**Background**
Fire, police and rescue services, and firms that inspect lines and structures, need a camera in the air quickly and in bad weather. One person brings it in a car, flies it and packs it again. They need a battery-electric camera quadcopter with a stabilised daylight and thermal camera head. They pay for flight time and reliability: this is a premium product, but not one without a cost limit.

**Goals**
- One hour of flight on a charge with the camera head, on a 43.2 V system that hovers on about 910 W.
- 7.7 kg ready to fly with the camera head, and never above 8 kg.
- A nose mount that takes the camera head or another payload of up to 2 kg, at 2.5 g, changed without tools.
- Camera view from straight down to at least 60 degrees above level.
- Packed by hand, with batteries and camera head in place, into a case of 1,050 x 400 x 260 mm inside.
- Batteries changed without tools.

**Constraints**
- Protection to IP55; air from -20 to +45 °C; wind up to 18 m/s.
- The head holds two cameras that the users have standardised on: a 30x zoom camera, 50 x 60 mm and 90 mm long, and a 640 x 512 thermal core, 21 mm square and 33 mm long.
- 120 aircraft a year.
- The maker is a small drone firm with its own assembly, electronics and machine shop. It has regular suppliers for castings, mouldings, sheet metal, composites, printed parts, rubber, springs, optics and coatings.

The designer's answer:

**What an hour in the air asks for**

One hour at 910 W needs 910 Wh. Two packs of six lithium-ion cells in series give 43.2 V x 22 Ah = 950 Wh. I expect 8.1 kg, or 79.5 N. Four 560 mm rotors sweep 0.985 m², so the ideal hover power is 460 W. At 54% from battery to air that is 852 W, plus about 35 W for electronics.

Rotors of 457 mm would allow shorter arms, but rotor power rises with 560/457 to 1,040 W, and the hour shrinks to 53 minutes. I keep 560 mm.

The rotors stand about 775 mm apart across and 707 mm lengthwise, which leaves 147 mm between the front and rear discs. Open, the aircraft is 1,340 mm wide, so fixed arms can't meet the case. Arms that come off would fit, but add four electrical connections to every set-up. The arms fold.

**Two storeys of arms**

If all four arms fold in one plane, the long rear arms run into the front hinges. So the front arms hinge under the deck and the rear arms on top of it. The rear pair folds forward over the deck by 112 degrees, then the front pair folds back beside the batteries by 121 degrees. The price is that the rear rotors stand 40 mm higher.

Full thrust is 48 N a rotor. At the rear pivot, 395 mm inboard, that makes 19 N m; at the front, 327 mm inboard, 15.7 N m. Each hinge takes it as a couple between two 2 mm plates, 40 mm apart at mid-thickness: 475 N. On a 6 mm pin with 1.7 mm of full bore this is 47 MPa, easy for a carbon laminate, which bears some 300 MPa. The pin runs in plastic flanged bushes, which see 600 N on 36 mm², or 17 MPa. A web between the rear hinges stops the upper plate from racking.

The arm is a bought carbon tube, 25 x 23 mm. At the edge of the rear root clamp the moment is 48 N x 358 mm over 435 mm³: 40 MPa.

A sprung button, tapered 5 degrees a side, locks each arm 22.6 mm from its pivot. The motor's peak torque of 1.2 N m loads it with 53 N, and the taper turns that into 4.6 N of push-out. The spring holds 6 N, so motor torque alone can't push the button out, even without friction. Wind and hard landings add to this, by a sum still to be done. A second hole holds the arm folded.

**Thrust and the 2 kg payload**

The motor gives 0.08 N m/A. Its controller stops at 15.5 A, which makes 1.2 N m; 0.7 N m is the continuous rating. Hover takes 20 N a rotor and about 0.5 N m.

With 2 kg in place of the 0.8 kg camera ball, the aircraft weighs 9.3 kg and its centre of mass lies some 50 mm ahead of the rotors' centre. The front rotors then carry about 26 N each and need 0.65 N m. That is inside the rating, but only just.

Each propeller has two folding blades between a milled hub and a top plate, so a blade's pull is held at both ends of its screw.

**Body and batteries**

One large pack on the deck would take the room of the handle and the folded arms. Instead each flank of the body is a pack. It slides on a T-slot from the rear and latches by hand. Four motors at 15.5 A draw 62 A, or about 64 A with the electronics, against contacts rated at 100 A. A foam gasket, squeezed by 3.5 mm, presses the pack back onto its latch. A second catch engages 4 mm sooner, and the autopilot won't arm on a pack that has only reached that catch.

Between the packs lies a box of two rails and two bulkheads, closed by the deck above and the belly plate below. Foam rings 3 mm thick lie in 2 mm grooves. A belly fan draws air through a foam filter, and it leaves through a filtered chimney under a slotted hood.

**Camera head**

The ball, 165 mm across, hangs on silicone dampers under a U-shaped aluminium yoke. A direct-drive motor tilts it, with an idler bearing opposite. Balanced to about 2 mm, 0.83 kg needs 0.016 N m against 0.12 N m rated. Inside, a second motor pans both cameras by 8 degrees each way.

A third axis outside the ball would allow endless pan, but needs a taller mount or longer legs. I let the aircraft turn instead, and the computer levels the picture.

The yoke drops over a dovetail on the nose, and one thumb screw holds it.

**Processes for 120 a year**

- Deck, front plate and rear plate: milled from carbon laminate and painted, with pivot holes reamed in a jig. In aluminium the three would weigh 0.5 kg; laminate saves two fifths of that, at a higher price. It is pressed to 2 ± 0.1 mm, so that the pivot pins still stand proud of both painted plates. With both plates at their thickest, the pin's general tolerance of ±0.3 mm can still use up the rest of its 0.4 mm in hand, so pins and posts need closer lengths, not in the model yet. The paint also parts the carbon from the aluminium posts, which would corrode in the wet. An M3 countersink leaves only 0.3 mm of full bore, so countersinks and lock holes must be tested for wear.
- Belly plate and hatch: laser-cut aluminium, because it takes clinched nuts directly and must shed the heat of the radio and the video computer.
- Body pieces, ball shells and mounts: PA12, sintered from powder. Some two dozen mould tools don't pay at this volume. Sintered lengths vary by 0.3%, about 1.1 mm on a rail, so the frame has 1.2 mm adhesive gaps and is bonded to length in a jig.
- Battery covers: formed from 1.2 mm flame-retardant PC-ABS.
- Arm roots, pods, hubs and gimbal frames: milled 6061-T6. Heat sinks and clamp caps start as 6063-T6 profiles.
- Pins, legs, standoffs and the idler shaft: turned.
- Bought: motors, blades, tubes, cells, cameras, radio, autopilot, speed controllers and connectors.

**Wires that fold**

Each arm tube carries two power leads and a signal lead. Slack bows lie in the front shoulders and between the rear hinge plates. A sealed plug near the pod lets a whole pod be changed. The gimbal's two cables pass through the hollow idler shaft.

**Building and servicing**

Assembly starts from the deck: masts and handle on top, power board and autopilot below, then the bonded frame with the nose. The arms go between their plates, followed by nose legs, chin, belly, legs and gimbal. Batteries and propellers come last. In service, one screw frees the vent and three free the intake scoop, so both filters change from outside.

**Check against the brief**

- One hour: to be tested. Hover gives 64 minutes to empty, or 51 with a fifth in reserve. At best cruising speed, estimated at 760 W, an hour leaves about a fifth. All this rests on cell blocks of about 360 Wh/kg.
- 43.2 V: met. 910 W: to be tested.
- Mass: missed. Batteries 3.0, arms 2.0, airframe 2.1, ball 0.8 and cables 0.2 make 8.1 kg; with all plates in aluminium it would be 8.3 kg. Another 0.4 kg must come out of the arms and the airframe, to be worked out piece by piece. With the 2 kg payload it would then still weigh 8.9 kg; the buyer must say whether the 8 kg limit covers that too.
- 2 kg payload: to be tested; the front motors have about 7% left on their continuous rating, and may have to grow. The dovetail, its inserts and the nose still have to be worked out for 49 N at 2.5 g.
- View: met, 90 degrees down to 90 up.
- Case: met, about 932 x 317 x 235 mm with the blades in line with the arms.
- Packing, payload and battery change without tools: met.
- Both cameras: met; drawn at 50 x 60 x 90 and 21 x 21 x 33 mm, each has its seat and window.
- IP55 and -20 to +45 °C: to be tested. The packs' long bonds shear as plastics and temperature differ, the nylon rails would shrink some 1.4 mm more over 40 degrees than the carbon deck that is screwed to them, and some blackened or bare fasteners stand in the weather. Before release the strain on bonds and screws must be worked out, with slots in the deck if need be, and those fasteners must become stainless. The cells' capacity at -20 °C isn't shown and must be measured.
- Wind of 18 m/s: to be tested. On about 0.07 m² it pushes with 14 N, a lean of 10 degrees. Looking straight down in a crosswind, that exceeds the 8 degrees of pan, so the pilot must turn into the wind. The buyer must say whether that will do; if not, pan and windows must grow.
- Cost: not costed.

Also open: 0.08 mm of bush clearance lets a rear motor rock by about 1 mm, and the blade pivots add about 2.5 mm at the tips; what that does to vibration must be worked out. The antenna bulb under the nose clears flat ground by only 7.5 mm, so longer legs must be considered for rough ground; the case has 25 mm of height left. The video computer relies on moving air, so on the ground it is to go to sleep when its own sensor reads 80 °C, until the pilot wakes it for take-off, which isn't in the model yet; its temperature in a calm hover must be tested.

With the batteries out and only the rear arms folded, four legs alone would let the aircraft tip onto its nose. With the 2 kg payload on, its centre of mass then lies (9.3 x 50 + 3.0 x 87 + 1.0 x 450) / 6.3 = 187 mm ahead of the rotors' centre, but the front legs only 123 mm. So a nose leg hangs from each front arm's stop post, 216 mm ahead of that centre. It is acetal, to leave the radio's aerial undisturbed, and ends 3 mm above the ground, so that the rubber feet take level landings. In a headwind above about 8 m/s the nose leans down by more than 2 degrees and the pair touches first, so such landings must be tested. The aircraft leans onto the pair by 2 degrees, and the antenna bulb still clears the ground by 5 mm. The two add 20 g.

The model that follows still has the full 8.1 kg. It can't be released until the weight is settled.

design.py (build123d, millimetres) builds the pieces and their assembly, and ends with product, the parts list, where each made piece names the folder of its shop programs. Its other words: bodies: what moves as one, the first standing still; joins: how the copies of a body hold; joints: a tree, each at 0 in the pose drawn; stops: copies that meet at the end of a range; springs: their two ends; cables: drawn only; order: each copy with the way it comes from, and how far; show: about six seconds of the product at work; limbs: a latch, tab or flap that bends as part of its piece; yearly: how many are made in a year; spec: the ratings, loads, sizes and flows of such a product; drives: what moves each axis; tools: tool points with their payload; balances: it walks, flies, swims or balances; tolerances: datums, sizes and fits that matter, by piece. Part 1 of 5:

FILE: design.py
"""A folding camera quadcopter. The nose points to -y, the left side is +x."""

import math
from functools import cache

from build123d import *


# ---------------------------------------------------------------- plates and frame
PLATE_T = 2
EDGE_BREAK = 0.3  # round both faces of deck, front plate and belly plate; it isn't drawn
DECK_Z = 138  # underside of the deck
DECK_TOP = DECK_Z + PLATE_T
DECK_HALF = 70
HINGE_GAP = 38  # between the two plates of a hinge
FRONT_PLATE_TOP = DECK_Z - HINGE_GAP
FRONT_PLATE_Z = FRONT_PLATE_TOP - PLATE_T
REAR_PLATE_Z = DECK_TOP + HINGE_GAP
REAR_PLATE_TOP = REAR_PLATE_Z + PLATE_T
BELLY_TOP, BELLY_T, BELLY_HALF = 50, 1.5, 75
BELLY_Z = BELLY_TOP - BELLY_T
BODY_MID = (DECK_Z + BELLY_TOP) / 2
FRAME_FRONT, RAIL_FRONT, FRAME_REAR = -140, -131.5, 234
FRONT_WALL, WALL, CHIN_WALL = 4, 2, 1.6
FRAME_INNER, FRAME_OUTER, LIP_POCKET = 52.2, 69, 8
RAIL_X, RAIL_T, RAIL_HALF = 54, 2.5, 38  # battery rails
SLIDE_PLAY, GLUE_LINE = 0.3, 0.15
BOND_GAP = 1.2  # ahead of each rail and each battery tray, filled with adhesive: it takes up the sintering's 0.3%, so that the bonding jig sets the length
SEAL_X, SEAL_Y, SEAL_W = 57.5, (-131, 231), 4
SEAL_T, SEAL_DEPTH, SEAL_LAND = 3, 2, 6  # closed-cell foam, squeezed by a third
SCREW_ROW = 62
NOSE_HALF, NOSE_Y, BULGE = 47, -206, 6
SHOULDER_EDGE = [(60, NOSE_Y, 30), (103, -234, 40), (131, -236, 20)]
SHOULDER_TIP = [(154, -223, 6), (146, -208, 4), (138, -201, 3), (145, -193, 5), (137, -177, 15)]
FAIRING_END = (143, -229.2)
REAR_PLATE_EDGE = [(19, 141, 8), (41, 157, 20), (58, 169, 10), (57, 182, 3), (71, 189, 5), (72, 218, 8), (50, 227, 14), (30, 222, 10)]
REAR_PLATE_END = 222
CHIN_X, CHIN_Y, CHIN_R = 64, -160, 47.6
LID_CORNER, EAVE = (113, -154), (3, 2)  # the front plate covers the whole chin, and its rear edge lies under an eave of the bulkhead
CHIN_RECESS, CHIN_RECESS_Z, CHIN_RECESS_Y = 31, (80, 86), -203  # the slot in the chin's front: its width, edges and floor
RADOME_AT, RADOME_R, RADOME_NECK, RADOME_DROP, RADOME_LEAN = (72, -190), 36, 24, 55, 8
LEG_D, FOOT_H, LEG_SPIGOT, FOOT_FLOOR = 24, 15, 18, 4
LEG_BORE, LEG_WEB, FOOT_BORE = 14, 5.5, 17.4
NOSE_LEG_D, NOSE_LEG_BORE, NOSE_LEG_GAP, NOSE_WASHER_T = 12, 7.5, 3, 0.5  # the gap leaves level landings to the four feet


def both(points):
    """Each point, and its mirror image on the right side."""
    return [(side * x, *rest) for x, *rest in points for side in (1, -1)]


def polar(radius, angle, about=(0, 0)):
    return (about[0] + radius * math.cos(math.radians(angle)), about[1] + radius * math.sin(math.radians(angle)))


def ring_of(diameter, start=45, about=(0, 0)):
    return [polar(diameter / 2, start + 90 * k, about) for k in range(4)]


LEGS = both([(SCREW_ROW, -126), (SCREW_ROW, 222)])
BULKHEAD_SCREWS, RAIL_SCREWS = both([(51, -135.5)]), both([(SCREW_ROW, y) for y in (-100, -80, 5, 52, 107, 164, 196, 226)])
DECK_SCREWS = BULKHEAD_SCREWS + RAIL_SCREWS
BELLY_SCREWS = both([(SCREW_ROW, y) for y in (-19, 100, 200)])
NOSE_SCREWS = both([(32, -150), (39, -197)])
NOSE_TIES = both([(41, 106), (41, 126)])  # x and z
CHEEK_END, CHEEK_Z = -108, 96
NOSE_HOLE, NOSE_HOLE_D, NOSE_WALL = (-169, 116), 14, 2.5  # y and z
CHIN_TIES = both([(44, 60), (44, 84)])  # x and z
CHIN_PADS, CHIN_PAD = both([(23, -150)]), (21, 14, 1.2)
DRAIN_D, CHIN_DRAINS = 2.5, both([(7, -150)])
FAIRING_SCREWS = [(64, -202), (118, -229)]
VENT_AT, VENT_SIZE, VENT_PITCH = (0, -141), (30, 41, 20), 2.6
VENT_HOLE, VENT_OPENING, VENT_SCREWS = (0, -150), (20, 15.5, 3), both([(9, -135.5)])
VENT_RIB, VENT_SLOT_TOP, CHIMNEY_H = 1.2, 11, 12  # the slots go right through only below the chimney's rim
VENT_LATCH = (-127.5, 5.5)  # y and z of the screw, on the right side, that holds the vent on its chimney
REST_Y, REST_T = -189, 10
REST_HOLES, REST_HOLE_D = (-59, 0, 59), 4
HATCH_AT, HATCH_SIZE, HATCH_OPENING = (0, -68), (136, 66), (78, 52)
HATCH_SEAL_T, HATCH_SEAL_W, HATCH_GAP = 1.5, 5, 1  # shim rings hold the gap, so the foam is squeezed by a third
HATCH_Z = BELLY_Z - HATCH_GAP  # the hatch's inner face
HATCH_SCREWS = both([(SCREW_ROW, HATCH_AT[1] - 26), (SCREW_ROW, HATCH_AT[1] + 26)])
WINDOW_AT, WINDOW_SIZE, WINDOW_OPENING = (0, 26), (48, 36), (30, 20)
SCOOP_Y, SCOOP_HALF, SCOOP_H = (86, 214), 35, 14
SCOOP_SCREWS, SCOOP_POST, SCOOP_RECESS = both([(24.5, 94)]) + [(0, 200)], 8.6, 2.5  # from outside, into nuts that stay in the belly plate
FILTER_W, FILTER_T, FILTER_SQUEEZE, FILTER_RIBS = 44, 3, 0.5, both([(7,), (21,)])
CLINCH_HOLE, CLINCH_D = 4.2, 6.3  # self-clinching nuts M3

# ---------------------------------------------------------------- masts and handle
TUBE_D, TUBE_BORE = 25, 23  # carbon tube 25 x 23
HANDLE_Z, HANDLE_Y = 200, (-77, 71)
GATE_HALF, GATE_LEG = 14, 4
MAST_Y, MAST_T, MAST_TOP, FRONT_CAP_Y = -89, 11, 213, -93
POST_Y, POST_BOSS = 68, (16, 9)  # the boss on its foot: width and height
MAST_SCREWS, POST_SCREWS = both([(7, -68)]), both([(4, 74)])
MAST_HOLE, MAST_BORE, MAST_WAY = (0, -82), 10, 9  # the receivers' plugs pass these
FIN_FOOT, FIN_TOP, FIN_SIZE, REAR_CAP_Y = 243, 209, (22, 30), 265
FIN_SCREWS = both([(5.5, 250)])
CAP_W, CAP_BAND, CAP_RISE, TRAY_T = 46, 6, 12, 4
CAP_SCREWS, STATIC_PORTS, STATIC_D = both([(18, 18), (18, -18)]), both([(18.5, 0)]), 1.5  # the barometers in the caps breathe through the ports
BLOCK_HALF, BLOCK_Y = 21, (203, 226)
BLOCK_SCREWS, BLOCK_TOP_SCREWS = both([(16, 215)]), both([(7, 216), (14, 207)])
REAR_HOLE, REAR_HOLE_D = (0, 212), 18
SHEAR_T, SHEAR_Y, SHEAR_HOLE = 6, (150, 202), 14  # the web between the rear hinges
SHEAR_SCREWS = [(0, y) for y in (SHEAR_Y[0] + 4, sum(SHEAR_Y) / 2, SHEAR_Y[1] - 4)]
AERIAL_D, AERIAL_L, AERIAL_STUD = 20, 42, 8
AERIAL_AT, AERIAL_WAY, AERIAL_NECK = (-64, 78), (-4, 6, -3), 26  # it trails, well clear of the ground
AERIAL_WELL = (8, 13, 4.5)  # width, reach and depth, under the belly plate
AERIAL_SCREWS, AERIAL_HOLE = [(-45, AERIAL_AT[1] + y) for y in (-11, 11)], (-45, AERIAL_AT[1])

# ---------------------------------------------------------------- arms
AXIS_UP = 18  # from a hinge's lower plate to the tube's axis
FRONT_LOCK, FRONT_ANGLE, FRONT_REACH, FRONT_FOLDED, FRONT_STOP = (93, -166), -33, 349, 88, 71
REAR_LOCK, REAR_ANGLE, REAR_REACH, REAR_FOLDED, REAR_STOP = (14.5, 168), 26, 417, -86, 66  # folded, it leaves a finger room at the front lock
PIVOT_AT = (22, 5)  # from the lock button, along the arm and to the side toward which it folds
STANDOFF_D, STANDOFF_THREAD = 6, 9
WAIST_D, WAIST_END, WAIST_RAMP = 5, 8, 2
FOLD_STOP = 43  # where along the root the folded arm rests on a standoff
BUFFER_D, BUFFER_L, BUFFER_SQUEEZE = 8, 20, 0.2  # the open stop's rubber sleeve yields until the lock has found its hole
PIN_D, PIN_HEAD, PIN_HEAD_T, PIN_THREAD = 6, 9, 0.8, 9
PIN_PLAY, PIN_BAND = 0.01, 0.012  # the shank is 6 h7, as its bushes ask
PIN_SOCKET, PIN_SOCKET_DEPTH = 3.05, 3  # a 3 mm hexagon key holds the pin while its screw is turned
PIN_PILOT, PIN_PILOT_DEPTH = 3.1, 4  # the socket's pilot hole runs on as room for the chips
BUSH_D, BUSH_L, BUSH_FLANGE, BUSH_T, BUSH_GRIP = 8, 6, 12, 1, 0.05
RUN_PLAY = 0.04
HUB_FLOAT, PIN_PROUD = 0.3, 0.4  # the pin is longer than both painted plates at their thickest: its screw (1.2 N m) clamps the washer to the pin, and the hub stays free
LEAD_IN = 0.3
HUB_R = 7
CLAMP_X = PIVOT_AT[0] + HUB_R
ROOT_HUB = (BUSH_T - AXIS_UP, HINGE_GAP - AXIS_UP - BUSH_T - HUB_FLOAT)
NECK_X, NECK_HALF, TAIL_Z = 15, 14, 5  # the tail carries the lock, and the cables pass under it
KEY_D, KEY_L = 2, 4  # dowels that set the tube and the pod level
CLAMP_L, CLAMP_R, CLAMP_SLIT = 30, 14.3, 0.5
EAR_HALF, EAR_L, EAR_TOP, EAR_R, EAR_BLEND, EAR_THREAD = 20, 8, 6.5, 2.5, 4, 7
CLAMP_SCREWS = [(x, y) for x in (EAR_L / 2, CLAMP_L - EAR_L / 2) for y in (-17.2, 17.2)]
GROOVES, GROOVE_W, GROOVE_DEPTH = [6 * k for k in range(1, 5)], 3, 0.8
WIRE_BORE, WIRE_AT = 12.5, (-4.5, -2)  # y and z; the harness passes with its plug on
LOCK_D, LOCK_TAPER, LOCK_PROUD, FOLDED_HOLE = 14, 5, 0.2, 14.5  # the button, and the second hole that holds the arm folded
LOCK_BODY, LOCK_BORE, LOCK_BOSS, LOCK_TRAVEL = 16, 12, 20, 2.5
LOCK_SEAT = HINGE_GAP - AXIS_UP  # the upper plate's underside, where the taper seats
LOCK_SHOULDER, LOCK_TOP, LOCK_FLOOR = LOCK_SEAT - 0.5, LOCK_SEAT + PLATE_T + LOCK_PROUD, TAIL_Z + 2
SPRING_D, SPRING_WIRE, SPRING_COILS, SPRING_FREE = 11, 0.8, 4.5, 21
SPRING_L = LOCK_SEAT - LOCK_FLOOR
POD_X, POD_HALF, POD_Z, POD_NOSE_R = (-24, 37), 17, (-6, 10), 12
POD_WALL, POD_CEILING, POD_BEVEL, POD_GUSSET = 3, 6.5, 1.5, 9
POD_CLAMP_X = POD_X[0] - POD_WALL - CLAMP_L
POD_ROOM = [(-22, 7, 3), (-16, 7, 2), (-16, 14.5, 3), (25, 14.5, 3), (25, 7, 2), (33, 7, 3)]
POD_LEDGE = [(-3, 14.5, 2.2), (-3, 8, 2.5), (3, 8, 2.5), (3, 14.5, 2.2)]  # carries the speed controller
POD_SCREWS = [(x, side * y) for x, y in ((-20, 12.5), (29.5, 10.8)) for side in (1, -1)]
LEAD_HOLE, POD_WIRE_BORE = (27, 0), 10
POD_SEAL_T, SINK_T, PAD_SIZE = 0.5, 2, (18, 22, 1.2)
SINK_TOP = POD_Z[0] - 0.8 * POD_SEAL_T  # the screws squeeze the seal by a fifth, and the thermal pad by a quarter
FIN_X, FIN_PITCH, FIN_T, FIN_HEIGHTS = -10.5, 3.5, 1.2, (4, 4, 4, 4.5, 5, 5.5, 6, 6, 6, 6, 5.5)
FLUTE_D, FLUTE_H = 2.5, 7
FLUTES = [(FIN_X + (k + 0.5) * FIN_PITCH, side * (POD_HALF + 0.5)) for k in range(len(FIN_HEIGHTS) - 1) for side in (1, -1)]
LIGHT_X, LIGHT_D, LENS_SIZE = -17.5, 6, (11, 16, 6)
ESC_X, ESC_SIZE, ESC_Z, BOARD_T = 4.5, (39, 27), -4.5, 1.6
ESC_SCREWS, BRIDGE_X = [(0, 11), (0, -11)], 15
JOINER_X, JOINER_D, JOINER_L = -76, 12, 44  # sealed plug and socket in the tube's end
WEEP_D, WEEP_AT = 2, CLAMP_L + 4  # under the tube, from its outer end, where it is hardly bent

# ---------------------------------------------------------------- motors and propellers
MOTOR_D, MOTOR_BASE_D, MOTOR_BASE_T = 46, 38, 5
MOTOR_CAN, MOTOR_H, MOTOR_SEAT, MOTOR_SHAFT = (5.5, 21.5), 26.5, 20, 4
CAN_GROOVES, CAN_GROOVE = [5 + 2 * k for k in range(5)], (0.6, 0.2)  # heights; width and depth
MOTOR_SCREWS, HUB_SCREWS = ring_of(25), ring_of(12, 0)
BONDED_SEAL = (7.5, 3.6, 1)  # under each motor screw
HUB_Z = POD_Z[1] + MOTOR_H
HUB_T, HUB_GAP, HUB_PLATE_T = 6, 6, 3
HUB_WAIST, HUB_END, HUB_BLOCK = 12, 7, (38, 12)
BLADE_PIVOT, BLADE_ROOT_R, BLADE_ROOT_T, WASHER_T, WAVE_T = 26, 6.5, 3.7, 0.8, 0.5  # 0.7 is left for the wave washer, which takes up the play
SHOULDER_D, SHOULDER_L = 4, 10
SHOULDER_POSITION, THREAD_POSITION = 0.02, 0.04  # of the blade screws' seats in hub and plate, and of their threads: both screws go in at its limits, and bear a blade's pull at both ends
BLADE_Z = HUB_Z + HUB_T + WASHER_T + BLADE_ROOT_T / 2
BLADE_FOLD = (-90.9, 90.9)
# From the blade's pivot: station, leading edge, trailing edge, height of the chord's middle, pitch angle, thickness
BLADE_ROWS = [(5, 5, -5, 0, 0, 3.4), (13, 8, -9, 0, 6, 3.8), (23, 12, -16, 0, 15, 4), (35, 15, -24, -0.5, 19, 4.2), (50, 17, -29, -1, 19, 4.2), (68, 18, -31, -1.2, 17, 4.1),
              (89, 18, -31, -1.4, 15, 3.9), (112, 18, -30, -1.5, 14, 3.6), (136, 17, -28, -1.5, 12, 3.3), (160, 16, -26, -1.6, 11, 3), (184, 14, -24, -1.8, 10, 2.6),
              (208, 11, -21, -2.1, 9, 2.2), (231, 8, -18, -2.6, 9, 1.8), (254, 4, -15, -3.3, 9, 1.4)]
ROTOR_ANGLES = (89, 40, 46, 76)
ROTOR_TURNS = (-1, 1, 1, -1)  # 1: anticlockwise from above

# ---------------------------------------------------------------- batteries: each flank is a pack of six pouch cells, the two in series
FLANK_X, FLANK_R, FLANK_END, FLANK_SEAM = 68, 43.6, 208, -116
FLANK_FRONT = FRAME_FRONT + FRONT_WALL
FLANK_STEP, FLANK_NECK, CASE_WALL, COVER_WALL, COVER_LAP, CAP_LAP = 69.5, 34, 1.5, 1.2, 5, 6
CELL_SIZE, CELL_TABS, CELL_END = (40.4, 216, 64), 8, 202.5  # six cells 6.2 thick, with foam between them to swell into
LATCH_Y, LATCH_HALF, LATCH_T, LATCH_ROOM, BARB_Y, BARB_H, LATCH_SWING = (206, 247), 7.5, 2.6, 8.5, (224, 231), 1.8, 7
# Beside the latch lies a second tongue, the catch, which drops in 4 mm sooner and holds the pack with half of its power contacts' length engaged.
# The signal contacts are only 3 mm long: a pack that is on its catch but not latched doesn't answer on the CAN bus, and the autopilot won't arm.
LATCH_SLIT, CATCH_SLACK = 1, 4
TONGUES = {"latch": (1, 0), "catch": (-1, CATCH_SLACK)}  # side of the pack's middle, and how far its barb stands ahead
BARB_RELIEF = 0.2  # the barb's face follows the arc about the tongue's root, so it lifts out under load
CONTACT_X, CONTACT_SIZE, CONTACT_PITCH, CONTACT_EARS, CONTACT_DEPTH = 76, (24, 7.8), 16, 31, 8  # blade connector
# The gasket round the contacts presses the pack back against its latch, squeezed by 3.5 mm, and the pack can go 2.5 mm further in.
# Of that, the jigs that bond frame and pack use 0.3 mm either way, and heat or cold 1.1 mm.
GASKET_SIZE, GASKET_T, GASKET_RECESS, END_GAP = (34, 17), 12, 6, 2.5
TRAY_FRONT = FLANK_SEAM + BOND_GAP
PACK_FRONT = FLANK_FRONT + END_GAP
SOCKET_Y, SOCKET_L = PACK_FRONT + GASKET_RECESS, 14
GASKET_SQUEEZE = GASKET_T - (SOCKET_Y - FLANK_FRONT)
RAIL_FLARE, FLARE_L = 2, 5  # lead-ins of the slot and of the pack
PACK_VENTS, PACK_VENT_D = [(238, 15.5), (238, -15.5)], 8  # y and z
CONTACT_SCREWS = both([(CONTACT_X + way * CONTACT_EARS / 2, BODY_MID) for way in (1, -1)])
CELLS_FRONT, BATTERY_TRAVEL = CELL_END - CELL_SIZE[1] - CELL_TABS, 420
CELL_X = RAIL_X + CASE_WALL + 0.1 + CELL_SIZE[0] / 2

# ---------------------------------------------------------------- gimbal
BALL_AT, BALL_R, BALL_FLAT, BALL_WALL = (0, -339, 114), 82.5, 77, 2
WINDOW_LEAN = 8  # the shells face this far below the line of sight: reflections miss the lenses, and the cameras hang low enough to balance the pan motor above them
BALL_SEAM = [(-40, -90, 0), (-27, 26, 22), (14, 31, 14), (46, 90, 0), (100, 90, 0), (100, -90, 0)]  # y and z
SEAM_GAP = 0.8
BALL_PARTING = 28  # the front shell comes off this far above the way it faces
BALL_SCREWS = [(27, 68), (13, 42), (-38, -20), (-42, -55)]  # y and z
FACE_Y, GLASS_T, GLASS_LEDGE = -66, 2, 0.7
ZOOM_AT, ZOOM_WINDOW, ZOOM_SIZE, ZOOM_REAR = (22, 0), 47, (50, 68, 60), 35
THERMAL_AT, THERMAL_WINDOW, THERMAL_SIZE, THERMAL_REAR = (-24, -12), 27, 21, -18
ZOOM_LENS, THERMAL_LENS = -55, -51  # far enough behind the windows to swing
ZOOM_EYE, THERMAL_EYE = [(x, round(z + FACE_Y * math.sin(math.radians(WINDOW_LEAN)))) for x, z in (ZOOM_AT, THERMAL_AT)]  # x and z of the lines of sight
DISH_DEPTH, DISH_FLARE, DISH_BLEND = 19, 32, 6
DIMPLE_AT, DIMPLE_R, DIMPLE_FLOOR = (62, -52, 41), 18.5, 37
ZOOM_SCREWS = [(ZOOM_REAR - y, ZOOM_EYE[1] + z) for y in (38, 8) for z in (-12, 12)]
THERMAL_SCREWS, THERMAL_SEAT = [(THERMAL_REAR - y, THERMAL_EYE[1]) for y in (5, 15)], THERMAL_AT[0] + THERMAL_SIZE / 2
WEB_X, CRADLE_Z, CRADLE_HALF = (-6, -3), (23, 27), 18
# Inside the tilt axis both cameras pan about their common centre of mass, square to the line of sight, so the two axes hold it against pitch, bank and yaw.
# Over 8 degrees either way both look clear through their windows; beyond that the aircraft turns.
PAN_AT = (13.5, -7.5)  # x and y
TILT_STOP, PAN_STOP = 92, 10  # hard stops, 2 degrees beyond what the controller uses
STOP_D, STOP_L, STOP_R, STOP_GRIP = 3, 16, 22, 0.02  # the pan stop's three dowels
BRACKET_HALF, BRACKET_T, BRACKET_FOOT, SHELF_T, BRACKET_DOWEL_L = 15, 5, -10, 4, 8
BRACKET_SCREWS, BRACKET_DOWELS = [[(PAN_AT[0] + x, z) for x in (-9, 9) for z in heights] for heights in ((-5, 12), (3.5,))]  # x and z
DRIVE_D, DRIVE_L, DRIVE_PILOT, DRIVE_BORE = 40, 18, 14, 8  # gimbal motors
STATOR_BOLTS, ROTOR_BOLTS = 32, 26
TILT_RIGHT, TILT_LEFT, TILT_BACK, TILT_FRONT = (-50, -46), (57, 63), (54, 58), -24
SHELF_Z = CRADLE_Z[1] + DRIVE_L  # the pan motor hangs under it
BEARING_D, BEARING_BORE, BEARING_W, BEARING_GRIP = 24, 15, 5, 0.01  # 6802
TRUNNION_X, TRUNNION_D = 68, 35
MAZE_X, MAZE_D, MAZE_GAP, MAZE_COLLAR = (71, 75, 78), 38, 0.6, 51  # a stepped labyrinth seals each trunnion without touching it
LUG_W, LUG_R = 6, 23  # the tilt stop
IDLER_FLANGE, IDLER_T, IDLER_SHOULDER = 32, 4, 17.4
SHELL_SCREWS, SHELL_FLOOR = [(37, 0), (-26, 0)], 4.5  # x and z
GIMBAL_BOARD, GIMBAL_BOARD_SCREWS, GIMBAL_SPACER = (46, 56), both([(19, 13), (19, -13)]), 3
GIMBAL_PLUGS = {"feed": (14, -23), "pan": (3.2, -24), "tilt": (-9, -24), "zoom": (14, 24), "data": (0, 24), "thermal": (-14, 24)}  # y and z, clear of the thermal core's swing
YOKE_X, YOKE_FRONT, YOKE_POST, YOKE_Z, YOKE_RAIL = (81, 99), -389, -289, (88, 138), 5
YOKE_LOWER_X, YOKE_BACK, YOKE_BOW, YOKE_BEAM = (86, 97), (-238, -220), (100, 104), 7
GUARD_END, GUARD_W, GUARD_POST = 48, 10, (62, -246)  # the lower bows end short of the payload plug
GUARD_SCREWS = [(84, YOKE_FRONT + 3), (96, YOKE_FRONT + 3), (90, YOKE_POST + 0.5), GUARD_POST]
BOW_DISH, BOW_HOLE = (89.5, -276), (80.5, -262.5)
DAMPER_X, DAMPER_Y, DAMPER_D, DAMPER_NECK = 89.5, 38, 15, 8
DAMPERS = both([(DAMPER_X, BALL_AT[1] + way * DAMPER_Y) for way in (1, -1)])
CARRIER_X, CARRIER_HALF, CARRIER_TOP, CARRIER_T = (80, 98), 44.5, 6, 3
SHOE_Y, SHOE_T, SHOE_HALF, SHOE_Z, SHOE_ANGLE, SHOE_LEAD = NOSE_Y - BULGE, 10, 16, (103, YOKE_Z[1] - YOKE_RAIL), 60, 1  # dovetail
SHOE_SCREWS, SHOE_FLOOR = both([(6, 109), (6, 126)]), 3  # x and z
THUMB_AT, THUMB_L = (-13, SHOE_Y - SHOE_T / 2), 12
SLIDE_HALF, SLIDE_WALL, SLIDE_L, SLIDE_FIT = 27, 3.5, 24, 0.15  # the dovetail's other half, under the yoke
SLIDE_SCREWS = both([(22.5, SHOE_Y - 3.7)])
SOCKET_AT, SOCKET_D, PLUG_SLEEVE, PLUG_BOOT = (37, 119), 10, 24, 6  # x and z

# ---------------------------------------------------------------- avionics
POWER_Y, POWER_HALF, POWER_SPACER = (-83, 62), 35, 10
POWER_SCREWS = both([(23.5, -76), (23.5, 55)])
POWER_PLUGS = {"battery": (0, -75), "front left": (28, -54), "front right": (-28, -54), "rear left": (26, 43), "rear right": (-26, 43)}
SIGNAL_PLUGS = {"front left": (20, -36), "front right": (-20, -36), "rear left": (15.5, 43), "rear right": (-15.5, 43), "autopilot": (0, 53), "switch": (-28, 27),
                "payload": (-28, -30), "computer": (-28, -18), "radio": (-28, -6), "fan": (-28, 6), "left pack": (29, -42), "right pack": (-29, -42)}
MAIN_PITCH = 11  # XT90
POWER_Z = DECK_Z - POWER_SPACER - BOARD_T  # the side with the parts, which faces down
TRAY_SCREWS, TRAY_Z = both([(36, 91), (36, 149)]), 92
PILOT_AT, PILOT_SIZE = (0, 121), (80, 44, 30)
BUTTON_AT = (0, 89)
COMPUTER_SIZE = (72, 46, 22)
COMPUTER_SCREWS = both([(31, HATCH_AT[1] - 18), (31, HATCH_AT[1] + 18)])
RANGER_SCREWS = both([(29, WINDOW_AT[1])])
FAN_AT, FAN_W, FAN_T, FAN_BORE = (0, 115), 40, 10, 37.4
FAN_SCREWS = both([(16, FAN_AT[1] - 16), (16, FAN_AT[1] + 16)])
RADIO_AT, RADIO_SIZE, RADIO_COAX = (0, 166), (57, 47, 14), 24
RADIO_SCREWS = both([(24, RADIO_AT[1] - 19), (24, RADIO_AT[1] + 19)])

# ---------------------------------------------------------------- fasteners
CLEAR = {2: 2.4, 2.5: 2.9, 3: 3.4, 4: 4.5, 6: 6.5}
PITCH = {2: 0.4, 2.5: 0.45, 3: 0.5, 4: 0.7, 6: 1, 8: 1.25}
SUNK_HEAD = {2: 4.5, 2.5: 5.6, 3: 6.72}  # ISO 10642
INSERT_L = {2: 3, 2.5: 4, 3: 4, 4: 6, 6: 6}
PILOT = {2.2: 1.7, 2.9: 2.3}  # for tapping screws in nylon
GROMMET_SKIN = 0.8

ON, UNDER = (Align.CENTER, Align.CENTER, Align.MIN), (Align.CENTER, Align.CENTER, Align.MAX)
UP, DOWN, FORE, AFT, LEFT, RIGHT = (0, 0, 1), (0, 0, -1), (0, -1, 0), (0, 1, 0), (1, 0, 0), (-1, 0, 0)


def facing(point, way):
    """A place whose z axis points this way."""
    return Plane(point, z_dir=way).location


def level(points, z, way=UP):
    return [facing((x, y, z), way) for x, y in points]


def across(points, y, way):
    return [facing((x, y, z), way) for x, z in points]


def sideways(points, x, way):
    return [facing((x, y, z), way) for y, z in points]


# Left front, right front, left rear, right rear. An arm's x runs from its lock button out along its tube; its hand is the way it folds.
ARM_NAMES = ("front left", "front right", "rear left", "rear right")
ARM_HANDS = (1, -1, -1, 1)
ARM_REACH = (FRONT_REACH, FRONT_REACH, REAR_REACH, REAR_REACH)
ARM_FOLD = (FRONT_FOLDED - FRONT_ANGLE,) * 2 + (REAR_ANGLE - REAR_FOLDED,) * 2
ARMS = [Location((side * x, y, floor + AXIS_UP), (0, 0, angle if side > 0 else 180 - angle))
        for (x, y), floor, angle in ((FRONT_LOCK, FRONT_PLATE_TOP, FRONT_ANGLE), (REAR_LOCK, DECK_TOP, REAR_ANGLE)) for side in (1, -1)]


def spot(place, x=0, y=0, z=0):
    return tuple((place * Pos(x, y, z)).position)


HINGES = [arm * Pos(PIVOT_AT[0], hand * PIVOT_AT[1]) for arm, hand in zip(ARMS, ARM_HANDS)]
FOLDED = [hinge * Rot(0, 0, hand * fold) * Pos(-PIVOT_AT[0], -hand * PIVOT_AT[1]) for hinge, hand, fold in zip(HINGES, ARM_HANDS, ARM_FOLD)]
PIVOTS, LOCKS, FOLDED_LOCKS = [[spot(place)[:2] for place in places] for places in (HINGES, ARMS, FOLDED)]
OPEN_STOPS = [spot(arm, along, -hand * ((TUBE_D + BUFFER_D) / 2 - BUFFER_SQUEEZE))[:2] for arm, hand, along in zip(ARMS, ARM_HANDS, (FRONT_STOP,) * 2 + (REAR_STOP,) * 2)]
FOLD_STOPS = [spot(arm, FOLD_STOP, hand * (EAR_HALF + WAIST_D / 2))[:2] for arm, hand in zip(FOLDED, ARM_HANDS)]
FRONT_STANDOFFS, REAR_STANDOFFS = OPEN_STOPS[:2] + FOLD_STOPS[:2], OPEN_STOPS[2:] + FOLD_STOPS[2:]
REST_X = FOLDED_LOCKS[2][0] + (FOLDED_LOCKS[2][1] - REST_Y + REST_T / 2) / math.tan(math.radians(-REAR_FOLDED))
PAN_PINS = [polar(STOP_R, 90 + way * (PAN_STOP + 2 * math.degrees(math.asin(STOP_D / 2 / STOP_R))), PAN_AT) for way in (1, -1)]
CRADLE_PIN = polar(STOP_R, 90, PAN_AT)
PAN_BOLTS, CRADLE_BOLTS = ring_of(STATOR_BOLTS, about=PAN_AT), ring_of(ROTOR_BOLTS, about=PAN_AT)

# The holes of each plate: clearance and countersunk holes by screw size, and reamed holes by diameter
DECK_CLEAR = {3: REAR_STANDOFFS + SHEAR_SCREWS + MAST_SCREWS + POST_SCREWS + BLOCK_SCREWS + VENT_SCREWS}
DECK_OPENINGS = [(MAST_HOLE, MAST_BORE), (REAR_HOLE, REAR_HOLE_D), (BUTTON_AT, 12.2), *[(point, FOLDED_HOLE) for point in FOLDED_LOCKS[:2]]]
DECK_SUNK = {2.5: DECK_SCREWS + NOSE_SCREWS + POWER_SCREWS + TRAY_SCREWS, 3: FRONT_STANDOFFS}
DECK_REAMED = {PIN_D: PIVOTS, LOCK_D: LOCKS[:2]}
FRONT_PLATE_CLEAR = {2.5: NOSE_SCREWS + both(FAIRING_SCREWS), 3: FRONT_STANDOFFS, 6: [RADOME_AT]}
FRONT_PLATE_REAMED = {PIN_D: PIVOTS[:2]}
REAR_PLATE_SUNK = {2.5: BLOCK_TOP_SCREWS, 3: REAR_STANDOFFS + SHEAR_SCREWS}
REAR_PLATE_REAMED = {PIN_D: PIVOTS[2:], LOCK_D: LOCKS[2:]}
BELLY_CLEAR = {2.5: RADIO_SCREWS + RANGER_SCREWS, 3: BELLY_SCREWS + HATCH_SCREWS + AERIAL_SCREWS, 4: LEGS, 6: [AERIAL_HOLE]}
BELLY_REAMED = {CLINCH_HOLE: FAN_SCREWS + SCOOP_SCREWS}


# ================================================================ sketches and features that several pieces share
def outline(corners):
    """A polygon of corners (x, y, radius)."""
    area = sum(a[0] * b[1] - a[1] * b[0] for a, b in zip(corners, corners[1:] + corners[:1]))
    with BuildSketch() as sketch:
        Polygon(*[corner[:2] for corner in (corners if area > 0 else corners[::-1])], align=None)
        for x, y, radius in corners:
            if radius:
                fillet(sketch.vertices().sort_by_distance((x, y, 0))[0], radius)
    return sketch.sketch


def about_y(half):
    return half + [(-x, y, r) for x, y, r in half[::-1]]


def about_x(half):
    return half + [(x, -y, r) for x, y, r in half[::-1]]


def block(xs, ys, zs, mode=Mode.ADD):
    """A box between limits, in the part being built."""
    with Locations((sum(xs) / 2, sum(ys) / 2, sum(zs) / 2)):
        Box(*[abs(b - a) for a, b in (xs, ys, zs)], mode=mode)


def holes(places, diameter, depth):
    """Holes into the part being built, from places that face out of it."""
    with Locations(*places):
        Cylinder(diameter / 2, depth, align=UNDER, mode=Mode.SUBTRACT)


def bosses(places, diameter, depth):
    with Locations(*places):
        Cylinder(diameter / 2, depth, align=UNDER)


def sunk_holes(places, size, depth):
    holes(places, CLEAR[size], depth)
    with Locations(*places):
        Cone(CLEAR[size] / 2, SUNK_HEAD[size] / 2, (SUNK_HEAD[size] - CLEAR[size]) / 2, align=UNDER, mode=Mode.SUBTRACT)


def insert_holes(places, size, spare=1.5):
    holes(places, size + 1, INSERT_L[size] + spare)


def tapped_holes(places, size, depth):
    """A blind thread, with the tap drill running on past it."""
    holes(places, size, depth)
    holes(places, size - PITCH[size], depth + 4 * PITCH[size])


def lead_ins(places, diameter, size=LEAD_IN):
    with Locations(*places):
        Cone(diameter / 2, diameter / 2 + size, size, align=UNDER, mode=Mode.SUBTRACT)


def plate_holes(clear=None, sunk=None, reamed=None, thickness=PLATE_T):
    for size, points in (clear or {}).items():
        holes(level(points, thickness), CLEAR[size], thickness)
    for diameter, points in (reamed or {}).items():
        holes(level(points, thickness), diameter, thickness)
        lead_ins(level(points, thickness), diameter)
    for size, points in (sunk or {}).items():
        sunk_holes(level(points, thickness), size, thickness)


def vent_opening(grow=0):
    width, length, radius = VENT_OPENING
    with BuildSketch() as opening:
        with Locations(VENT_HOLE):
            RectangleRounded(width + 2 * grow, length + 2 * grow, radius + grow)
    return opening.sketch


# ================================================================ body
@cache
def make_deck():
    with BuildPart() as deck:
        extrude(outline(about_y(SHOULDER_EDGE + SHOULDER_TIP + [(99, -141, 12), (DECK_HALF, -135, 14), (DECK_HALF, FRAME_REAR, 6)])), PLATE_T)
        for point, diameter in DECK_OPENINGS:
            holes(level([point], PLATE_T), diameter, PLATE_T)
        extrude(vent_opening(), PLATE_T, mode=Mode.SUBTRACT)
        plate_holes(DECK_CLEAR, DECK_SUNK, DECK_REAMED)
    return deck.part


@cache
def make_front_plate():
    with BuildPart() as plate:
        extrude(outline(about_y(SHOULDER_EDGE + SHOULDER_TIP + [(*LID_CORNER, 10), (LID_CORNER[0], FRAME_FRONT - SLIDE_PLAY, 1)])), PLATE_T)
        with BuildSketch():  # lets the cooling air up from the chin
            with Locations((0, -173)):
                RectangleRounded(50, 44, 6)
        extrude(amount=PLATE_T, mode=Mode.SUBTRACT)
        plate_holes(FRONT_PLATE_CLEAR, reamed=FRONT_PLATE_REAMED)
    return plate.part


@cache
def make_rear_plate():
    with BuildPart() as plate:
        extrude(outline(about_y(REAR_PLATE_EDGE)), PLATE_T)
        holes(level(FOLDED_LOCKS[2:], PLATE_T), FOLDED_HOLE, PLATE_T)
        plate_holes(sunk=REAR_PLATE_SUNK, reamed=REAR_PLATE_REAMED)
    return plate.part


SHEAR_HOLES = [((a[1] + b[1]) / 2, HINGE_GAP / 2) for a, b in zip(SHEAR_SCREWS, SHEAR_SCREWS[1:])]


@cache
def make_shear_web():
    """Keeps the rear plate from racking fore and aft under the lift of the rear arms."""
    with BuildPart() as web:
        block((-SHEAR_T / 2, SHEAR_T / 2), SHEAR_Y, (0, HINGE_GAP))
        holes(sideways(SHEAR_HOLES, SHEAR_T / 2, LEFT), SHEAR_HOLE, SHEAR_T)
        tapped_holes(level(SHEAR_SCREWS, HINGE_GAP) + level(SHEAR_SCREWS, 0, DOWN), 3, STANDOFF_THREAD)
    return web.part


@cache
def make_belly_plate():
    with BuildPart() as plate:
        with BuildSketch():
            add(outline(about_y([(BELLY_HALF, FRAME_FRONT, 6), (BELLY_HALF, FRAME_REAR, 6)])))
            with Locations(HATCH_AT):
                RectangleRounded(*HATCH_OPENING, 4, mode=Mode.SUBTRACT)
            with Locations(WINDOW_AT):
                RectangleRounded(*WINDOW_OPENING, 4, mode=Mode.SUBTRACT)
            with Locations(FAN_AT):
                Circle(FAN_BORE / 2, mode=Mode.SUBTRACT)
        extrude(amount=BELLY_T)
        plate_holes(BELLY_CLEAR, thickness=BELLY_T)
        holes(level(BELLY_REAMED[CLINCH_HOLE], BELLY_T), CLINCH_HOLE, BELLY_T)
    return plate.part


@cache
def make_belly_hatch():
    """The black panel: it carries the video computer and sheds its heat."""
    with BuildPart() as hatch:
        with BuildSketch():
            with Locations(HATCH_AT):
                RectangleRounded(*HATCH_SIZE, 6)
        extrude(amount=BELLY_T)
        plate_holes({3: HATCH_SCREWS, 2.5: COMPUTER_SCREWS}, thickness=BELLY_T)
    return hatch.part


@cache
def make_hatch_seal():
    length, width = HATCH_OPENING
    with BuildPart() as seal:
        with BuildSketch():
            RectangleRounded(length + 2 + 2 * HATCH_SEAL_W, width + 2 + 2 * HATCH_SEAL_W, 5 + HATCH_SEAL_W)
            RectangleRounded(length + 2, width + 2, 5, mode=Mode.SUBTRACT)
        extrude(amount=HATCH_SEAL_T)
    return seal.part


@cache
def make_belly_window():
    with BuildPart() as window:
        with BuildSketch():
            RectangleRounded(*WINDOW_SIZE, 9)
        extrude(amount=BELLY_T)
    return window.part


def seal_ring(grow=0):
    with BuildSketch() as ring:
        with Locations((0, sum(SEAL_Y) / 2)):
            RectangleRounded(2 * (SEAL_X + grow), SEAL_Y[1] - SEAL_Y[0] + 2 * grow, 8 + grow)
            RectangleRounded(2 * (SEAL_X - SEAL_W - grow), SEAL_Y[1] - SEAL_Y[0] - 2 * (SEAL_W + grow), 8 - SEAL_W - grow, mode=Mode.SUBTRACT)
    return ring.sketch


@cache
def make_body_seal():
    with BuildPart() as seal:
        extrude(seal_ring(), SEAL_T)
    return seal.part


def chin_section(inset=0):
    """Across the lower nose, hanging from the front plate."""
    with BuildSketch() as section:
        with Locations((0, FRONT_PLATE_Z)):
            SlotCenterToCenter(2 * CHIN_X, 2 * (CHIN_R - inset))
            Rectangle(4 * CHIN_X, 2 * CHIN_R, align=(Align.CENTER, Align.MAX), mode=Mode.INTERSECT)
    return section.sketch


def battery_way(side):
    """The T-slot in which a battery slides, cut from the part being built."""
    for xs, half in (((RAIL_X - SLIDE_PLAY, FRAME_OUTER), FLANK_NECK), ((RAIL_X - SLIDE_PLAY, RAIL_X + RAIL_T + SLIDE_PLAY), RAIL_HALF)):
        block([side * x for x in xs], (FLANK_FRONT, FRAME_REAR), (BODY_MID - half - SLIDE_PLAY, BODY_MID + half + SLIDE_PLAY), Mode.SUBTRACT)


def seal_grooves():
    for z in (BELLY_TOP, DECK_Z - SEAL_DEPTH):
        extrude(seal_ring(0.4).moved(Pos(0, 0, z)), SEAL_DEPTH, mode=Mode.SUBTRACT)


def bulkhead_recess():
    block((-FRAME_INNER, FRAME_INNER), (FLANK_FRONT, FRAME_REAR - WALL), (BELLY_TOP + 4, DECK_Z - 7), Mode.SUBTRACT)


# The left rail's inserts: thread, spare depth and places. The print leaves their places solid; a jig drills and reams them from the latch's ledge, to the plates' pitch.
RAIL_INSERTS = [(2.5, 1, level(RAIL_SCREWS[0::2], DECK_Z)), (3, 3.5, level((BELLY_SCREWS + HATCH_SCREWS)[0::2], BELLY_TOP, DOWN)), (4, 2, level(LEGS[0::2], BELLY_TOP, DOWN))]

@cache
def make_left_rail():
    """One side of the avionics box between deck and belly. A battery slides along it, behind its lips."""
    plan = [(FRAME_INNER, RAIL_FRONT, 0), (FRAME_OUTER, RAIL_FRONT, 0), (FRAME_OUTER, FRAME_REAR, 5), (FRAME_INNER, FRAME_REAR, 0)]
    with BuildPart() as rail:
        extrude(outline(plan).moved(Pos(0, 0, BELLY_TOP)), DECK_Z - BELLY_TOP)
        battery_way(1)
        for screws, zs in ((RAIL_SCREWS + OPEN_STOPS[2:], (DECK_Z - LIP_POCKET, DECK_Z)), (BELLY_SCREWS + HATCH_SCREWS + LEGS, (BELLY_TOP, BELLY_TOP + LIP_POCKET))):
            stations = sorted({y for _, y in screws} | {SEAL_Y[0]})  # the lips are hollow between their screws
            for start, end in zip(stations, stations[1:]):
                if end - start > 18:
                    block((SEAL_X + 1.5, FRAME_OUTER - 1.5), (start + 5, end - 5), zs, Mode.SUBTRACT)
        seal_grooves()
        for x, half in ((FRAME_OUTER, FLANK_NECK), (RAIL_X + RAIL_T, RAIL_HALF)):  # the slot's mouth is flared
            for y, flare in ((FRAME_REAR - FLARE_L, SLIDE_PLAY), (FRAME_REAR, SLIDE_PLAY + RAIL_FLARE)):
                with BuildSketch(Plane.XZ.offset(-y)):
                    with Locations((RAIL_X - SLIDE_PLAY, BODY_MID)):
                        Rectangle(x - RAIL_X + SLIDE_PLAY + flare, 2 * (half + (flare + SLIDE_PLAY) / 2), align=(Align.MIN, Align.CENTER))
            loft(ruled=True, mode=Mode.SUBTRACT)
        # the pocket into which the battery's two barbs drop
        pocket = BARB_Y[0] - CATCH_SLACK - END_GAP - 0.5
        block((FRAME_INNER - 2.5, FRAME_INNER), (pocket - 1.5, FRAME_REAR - WALL), (BODY_MID - LATCH_HALF - 3, BODY_MID + LATCH_HALF + 3))
        block((RAIL_X - BARB_H - 0.5, RAIL_X), (pocket, BARB_Y[1]), (BODY_MID - LATCH_HALF - 0.6, BODY_MID + LATCH_HALF + 0.6), Mode.SUBTRACT)
        block((OPEN_STOPS[2][0] - 3.3, FRAME_OUTER), (OPEN_STOPS[2][1] - 3.3, OPEN_STOPS[2][1] + 3.3), (DECK_Z - 2.2, DECK_Z), Mode.SUBTRACT)  # for a screw's head
        for size, spare, places in RAIL_INSERTS:
            insert_holes(places, size, spare)
    return rail.part


@cache
def make_right_rail():
    with BuildPart() as rail:
        add(mirror(make_left_rail(), Plane.YZ, mode=Mode.PRIVATE))
    return rail.part


@cache
def make_front_bulkhead():
    """Joins the rails, carries the nose and the chin, and holds the battery plugs."""
    with BuildPart() as bulkhead:
        block((-FRAME_OUTER, FRAME_OUTER), (FRAME_FRONT, RAIL_FRONT - BOND_GAP), (BELLY_TOP, DECK_Z))
        block((-FRAME_INNER, FRAME_INNER), (FRAME_FRONT, SEAL_Y[0] + SEAL_LAND), (BELLY_TOP, DECK_Z))
        extrude(Plane.XZ.offset(-FLANK_FRONT) * chin_section(), FRONT_WALL)
        for side in (1, -1):
            block((side * FRAME_OUTER, side * (CONTACT_X + GASKET_SIZE[0] / 2 + 2)), (FRAME_FRONT, FLANK_FRONT), (FRONT_PLATE_Z, BODY_MID + GASKET_SIZE[1] / 2 + 1))
            block((side * FRAME_OUTER, side * (CHIN_X + CHIN_R)), (FRAME_FRONT, FLANK_FRONT), (FRONT_PLATE_Z, FRONT_PLATE_TOP + EAVE[1]))
            block((side * (NOSE_HALF + SLIDE_PLAY), side * (CHIN_X + CHIN_R)), (FRAME_FRONT - EAVE[0], FRAME_FRONT), (FRONT_PLATE_TOP, FRONT_PLATE_TOP + EAVE[1]))
            battery_way(side)
        bulkhead_recess()
        for side in (1, -1):  # cheeks, bonded along the rails, take the pull of the nose's screws
            cheek = [(NOSE_TIES[0][0] + 4, FLANK_FRONT), (FRAME_INNER, FLANK_FRONT), (FRAME_INNER, CHEEK_END), (FRAME_INNER - 1.5, CHEEK_END), (FRAME_INNER - 2.5, FLANK_FRONT + 10)]
            extrude(outline([(side * x, y, 0) for x, y in cheek]).moved(Pos(0, 0, CHEEK_Z)), DECK_Z - 5 - CHEEK_Z)
        seal_grooves()
        with BuildSketch(Plane.XZ.offset(-FLANK_FRONT)):  # ways for cables and air, and seats for the battery plugs
            with Locations((0, 116)):
                RectangleRounded(52, 24, 5)
            with Locations((0, 78)):
                RectangleRounded(68, 28, 5)
            with Locations(*both([(CONTACT_X, BODY_MID)])):
                RectangleRounded(CONTACT_SIZE[0] + 0.4, CONTACT_SIZE[1] + 0.4, 2)
        extrude(amount=FRONT_WALL, mode=Mode.SUBTRACT)
        holes(across(NOSE_TIES + CHIN_TIES, FLANK_FRONT, AFT), CLEAR[3], FRONT_WALL)
        holes(level(VENT_SCREWS, DECK_Z), 6.4, 3)
        insert_holes(across(CONTACT_SCREWS, FRAME_FRONT, FORE), 2, 1)
        insert_holes(level(BULKHEAD_SCREWS, DECK_Z), 2.5, 1)
    return bulkhead.part


@cache
def make_rear_bulkhead():
    with BuildPart() as bulkhead:
        block((-FRAME_INNER, FRAME_INNER), (SEAL_Y[1] - SEAL_LAND, FRAME_REAR), (BELLY_TOP, DECK_Z))
        bulkhead_recess()
        seal_grooves()
    return bulkhead.part


def bulged_wall(y, thickness):
    """The section of the nose's and the shoulders' wall: forward is -x, and it stands on the front plate."""
    with BuildSketch() as section:
        with BuildLine():
            ThreePointArc((y, 0), (y - BULGE, HINGE_GAP / 2), (y, HINGE_GAP))
            Line((y, HINGE_GAP), (y + thickness, HINGE_GAP))
            ThreePointArc((y + thickness, HINGE_GAP), (y - BULGE + thickness, HINGE_GAP / 2), (y + thickness, 0))
            Line((y + thickness, 0), (y, 0))
        make_face()
    return section.sketch


@cache
def make_nose():
    """Between deck and front plate. It carries the payload's dovetail and socket."""
    low, high = FRONT_PLATE_TOP, DECK_Z
    side_view = Plane.YZ.shift_origin((0, 0, low))
    with BuildPart() as nose:
        extrude(side_view * bulged_wall(NOSE_Y, 16), NOSE_HALF, both=True)
        block((-NOSE_HALF, NOSE_HALF), (NOSE_Y + 5, FRAME_FRONT), (low, high))
        block((-24, 24), (SHOE_Y, NOSE_Y + 1), (low, high))
        bosses(across([SOCKET_AT], SHOE_Y - 1, FORE), SOCKET_D + 6, 8)
        room = [(27, FRAME_FRONT, 0), (27, -155, 2), (NOSE_HALF - NOSE_WALL, -155, 2), (NOSE_HALF - NOSE_WALL, -192, 2), (33, -192, 2), (33, NOSE_Y + NOSE_WALL, 2)]
        extrude(outline(about_y(room)).moved(Pos(0, 0, low)), HINGE_GAP, mode=Mode.SUBTRACT)
        block((NOSE_WALL - NOSE_HALF, NOSE_HALF - NOSE_WALL), (NOSE_Y + NOSE_WALL, -190), (low + 9, high - 9), Mode.SUBTRACT)
        holes(sideways([NOSE_HOLE], NOSE_HALF, LEFT), NOSE_HOLE_D, 2 * NOSE_HALF)  # for the arm cables
        holes(across([SOCKET_AT], SHOE_Y - 1, FORE), SOCKET_D + 0.2, 12)
        insert_holes(level(NOSE_SCREWS, high) + level(NOSE_SCREWS, low, DOWN), 2.5, 3)
        insert_holes(across(NOSE_TIES, FRAME_FRONT, AFT) + across(SHOE_SCREWS, SHOE_Y, FORE), 3, 2)
    return nose.part


@cache
def make_left_shoulder():
    with BuildLine() as path:
        FilletPolyline((NOSE_HALF, NOSE_Y), *[corner[:2] for corner in SHOULDER_EDGE], FAIRING_END, radius=[corner[2] for corner in SHOULDER_EDGE])
    with BuildPart() as fairing:
        with BuildSketch(Plane((NOSE_HALF, NOSE_Y, 0), x_dir=AFT, z_dir=LEFT)):
            add(bulged_wall(0, 2.2))
        sweep(path=path.wire())
        bosses(level(FAIRING_SCREWS, 0, DOWN), 8, 8)
        for x, y in FAIRING_SCREWS:
            block((x - 4, x + 4), (y - 5.2, y), (0, 8))
        insert_holes(level(FAIRING_SCREWS, 0, DOWN), 2.5, 2.6)
    return fairing.part


@cache
def make_right_shoulder():
    with BuildPart() as fairing:
        add(mirror(make_left_shoulder(), Plane.YZ, mode=Mode.PRIVATE))
    return fairing.part


RADOME = Pos(*RADOME_AT, FRONT_PLATE_Z) * Rot(-RADOME_LEAN, 0, 0)


def chin_form(inset):
    """The rounded lower nose, with the radome that hangs under the left shoulder."""
    with BuildPart() as radome:
        r, neck = RADOME_R - inset, RADOME_NECK - inset
        with BuildSketch(Plane.XZ):
            with BuildLine():
                Polyline((0, -RADOME_DROP - r), (0, 8), (neck - 2, 8))
                Spline((neck - 2, 8), (r, -RADOME_DROP), tangents=((0.3, -1), (0, -1)))
                RadiusArc((r, -RADOME_DROP), (0, -RADOME_DROP - r), r)
            make_face()
        revolve(axis=Axis.Z)
    with BuildPart() as form:
        section = Plane.XZ.offset(-CHIN_Y) * chin_section(inset)
        extrude(section, CHIN_Y - FRAME_FRONT)
        revolve(section.face(), Axis((0, CHIN_Y, FRONT_PLATE_Z), RIGHT), 90)
        with BuildSketch(Plane.XY.offset(FRONT_PLATE_Z)):  # covers of the pivots' lower ends
            with Locations(*both([(103, -177)])):
                RectangleRounded(40 - 2 * inset, 26 - 2 * inset, 7 - inset)
        extrude(amount=inset - 10)
        add(RADOME * Rot(0, 0, 120) * radome.part)
        block((-CHIN_RECESS / 2 - inset, CHIN_RECESS / 2 + inset), (CHIN_Y - CHIN_R, CHIN_RECESS_Y + inset), (CHIN_RECESS_Z[0] - inset, CHIN_RECESS_Z[1] + inset), Mode.SUBTRACT)
        split(bisect_by=Plane.XY.offset(FRONT_PLATE_Z), keep=Keep.BOTTOM)
    return form.part


@cache
def make_chin():
    with BuildPart() as chin:
        add(chin_form(0))
        with BuildPart(mode=Mode.SUBTRACT):
            add(chin_form(CHIN_WALL))
            block((-FRAME_OUTER, 2 * RADOME_AT[0]), (NOSE_Y + 1.2, NOSE_Y - RADOME_R), (FRONT_PLATE_Z - CHIN_WALL, FRONT_PLATE_Z), Mode.SUBTRACT)  # a lid where the radome stands ahead of the plate
        for side in (1, -1):  # posts for the screws from the frame
            x, top = side * CHIN_TIES[0][0], CHIN_TIES[-1][1] + 4.5
            block((x - 4.5, x + 4.5), (FRAME_FRONT - 8, FRAME_FRONT), (BELLY_TOP + 1.5, top))
        bottom = FRONT_PLATE_Z - CHIN_R
        with BuildSketch(Plane.XY.offset(bottom)):
            with Locations(*CHIN_PADS):
                RectangleRounded(*CHIN_PAD[:2], 1.5)
        extrude(amount=-CHIN_PAD[2])
        x, y, z = spot(RADOME, z=-RADOME_DROP)  # weep holes at the lowest places
        holes([*level(CHIN_DRAINS, bottom, DOWN), facing((x, y, z - RADOME_R - 1), DOWN)], DRAIN_D, 4)
        insert_holes(across(CHIN_TIES, FRAME_FRONT, AFT), 3)
    return chin.part


@cache
def make_scoop():
    """The air intake under the belly; the fan stands over it. It comes off from outside, with the filter lying on its ribs."""
    (front, rear), half = SCOOP_Y, SCOOP_HALF
    plan = lambda inset: outline(about_y([(half - inset, front + inset / 2, 3), (half - inset, rear - 14 - inset, 8), (14, rear - inset, 20)]))
    with BuildPart() as scoop:
        loft([plan(0), plan(6).moved(Pos(0, 0, -SCOOP_H))])
        loft([plan(2.2), plan(7.4).moved(Pos(0, 0, WALL - SCOOP_H))], mode=Mode.SUBTRACT)
        block((-22, 22), (front - 1, front + 7), (WALL - SCOOP_H, -2), Mode.SUBTRACT)  # level with the floor, so that water runs out
        for x, in FILTER_RIBS:
            block((x - VENT_RIB / 2, x + VENT_RIB / 2), (FAN_AT[1] - FAN_BORE / 2, FAN_AT[1] + FILTER_W / 2), (1 - SCOOP_H, FILTER_SQUEEZE - FILTER_T))
        bosses(level(SCOOP_SCREWS, 0), SCOOP_POST, SCOOP_H - 1)
        holes(level(SCOOP_SCREWS, 0), CLEAR[3], SCOOP_H)
        holes(level(SCOOP_SCREWS, -SCOOP_H, DOWN), 6.2, SCOOP_RECESS)
    return scoop.part


@cache
def make_intake_filter():
    """Open-cell foam under the fan: it keeps spray and dust out. It lies loose round the fan's nuts."""
    with BuildPart() as foam:
        with BuildSketch():
            with Locations(FAN_AT):
                RectangleRounded(FILTER_W, FILTER_W, 4)
            with Locations(*FAN_SCREWS):
                Circle((CLINCH_D + 0.2) / 2, mode=Mode.SUBTRACT)
            with Locations(*SCOOP_SCREWS):
                Circle((SCOOP_POST + 0.4) / 2, mode=Mode.SUBTRACT)
        extrude(amount=FILTER_T)
    return foam.part


@cache
def make_vent():
    """The ribbed air outlet on the deck, a hood that lifts off the chimney. Spray that enters its slots meets the chimney's wall and runs out again."""
    width, length, height = VENT_SIZE
    x, y = VENT_AT
    with BuildPart() as vent:
        with Locations(VENT_AT):
            Box(width, length, height, align=ON)
        fillet(vent.edges().filter_by(Axis.Z), 1.5)
        with Locations((x, y, WALL)):
            with GridLocations(VENT_PITCH, 0, 9, 1):
                Box(VENT_RIB, length, height - 2 * WALL, align=ON, mode=Mode.SUBTRACT)
            with GridLocations(0, VENT_PITCH, 1, 13):
                Box(width, VENT_RIB, height - 2 * WALL, align=ON, mode=Mode.SUBTRACT)
        with Locations((x, y, VENT_SLOT_TOP)):
            Box(width - WALL, length - WALL, height - WALL - VENT_SLOT_TOP, align=ON)
        bosses(sideways([VENT_LATCH], x - width / 2, RIGHT), 8, WALL)
        with Locations(VENT_AT):
            Box(width - 2 * WALL, length - 2 * WALL, height - WALL, align=ON, mode=Mode.SUBTRACT)
        with Locations((x, y, height)), GridLocations(VENT_PITCH, 0, 9, 1):
            Box(VENT_RIB, length - 7, 1, align=UNDER, mode=Mode.SUBTRACT)
        with Locations((*VENT_HOLE, CHIMNEY_H)), GridLocations(10, 0, 2, 1):  # two ribs keep the filter down
            Box(VENT_RIB, 10, height - WALL - CHIMNEY_H, align=ON)
        holes(sideways([VENT_LATCH], x - width / 2, RIGHT), CLEAR[3], WALL)
    return vent.part


CHIMNEY_SIZE = [side - 2 * (WALL + SLIDE_PLAY) for side in VENT_SIZE[:2]]
CHIMNEY_SIDE = sideways([VENT_LATCH], VENT_AT[0] - VENT_SIZE[0] / 2 + WALL + GLUE_LINE, RIGHT)


@cache
def make_chimney():
    """Stays on the deck, and locates the vent. The outlet's filter lies loose on the cross in its mouth."""
    with BuildPart() as chimney:
        with Locations(VENT_AT):
            Box(*CHIMNEY_SIZE, WALL, align=ON)
        chamfer(chimney.edges().group_by(Axis.Z)[-1], 0.5)
        extrude(vent_opening(VENT_RIB), CHIMNEY_H)
        extrude(vent_opening(), CHIMNEY_H, mode=Mode.SUBTRACT)
        with Locations((*VENT_HOLE, CHIMNEY_H - FILTER_T)):
            Box(VENT_OPENING[0] + VENT_RIB, VENT_RIB, 3, align=UNDER)
            Box(VENT_RIB, VENT_OPENING[1] + VENT_RIB, 3, align=UNDER)
        bosses(level(VENT_SCREWS, 0, DOWN), 6.6, 10)
        bosses(CHIMNEY_SIDE, 8, 9)
        holes(level(VENT_SCREWS, 0, DOWN), PILOT[2.9], 8.5)
        insert_holes(CHIMNEY_SIDE, 3, 3)
    return chimney.part


@cache
def make_vent_filter():
    """Water-repellent open-cell foam in the chimney."""
    with BuildPart() as foam:
        extrude(vent_opening(0.2), FILTER_T)
    return foam.part


@cache
def make_arm_rest():
    """Foam saddle on the deck, in which the folded rear arms lie."""
    seat, peak = AXIS_UP - CLAMP_R - 1, REST_X - EAR_HALF - 1
    with BuildPart() as rest:  # the pod swings in over a low lip, and its clamp's ear stops short of the peak
        extrude(outline(about_y([(86, 0, 0), (86, seat + 1.5, 0), (81, seat + 1.5, 3), (REST_X + 6, seat, 30), (REST_X - 7, seat, 20), (peak + 0.5, 8, 3), (peak, 17, 0), (peak - 5, 17, 3), (20, 7, 40)])), REST_T)
        holes(across([(x, REST_T / 2) for x in REST_HOLES], 0, FORE), REST_HOLE_D, 20)
    return rest.part


def gate(y, depth, top):
    """The two legs that the front mast and the handle post share."""
    for side in (1, -1):
        block((side * (GATE_HALF - GATE_LEG), side * GATE_HALF), (y, y + depth), (0, top))


def cap_tray(y, z):
    with BuildSketch() as plan:
        RectangleRounded(CAP_W, CAP_W, 5)
        with Locations(*CAP_SCREWS):
            Circle(CLEAR[2] / 2, mode=Mode.SUBTRACT)
        with Locations(*STATIC_PORTS):
            Circle(STATIC_D / 2, mode=Mode.SUBTRACT)
    extrude(plan.sketch.moved(Pos(0, y, z)), TRAY_T)
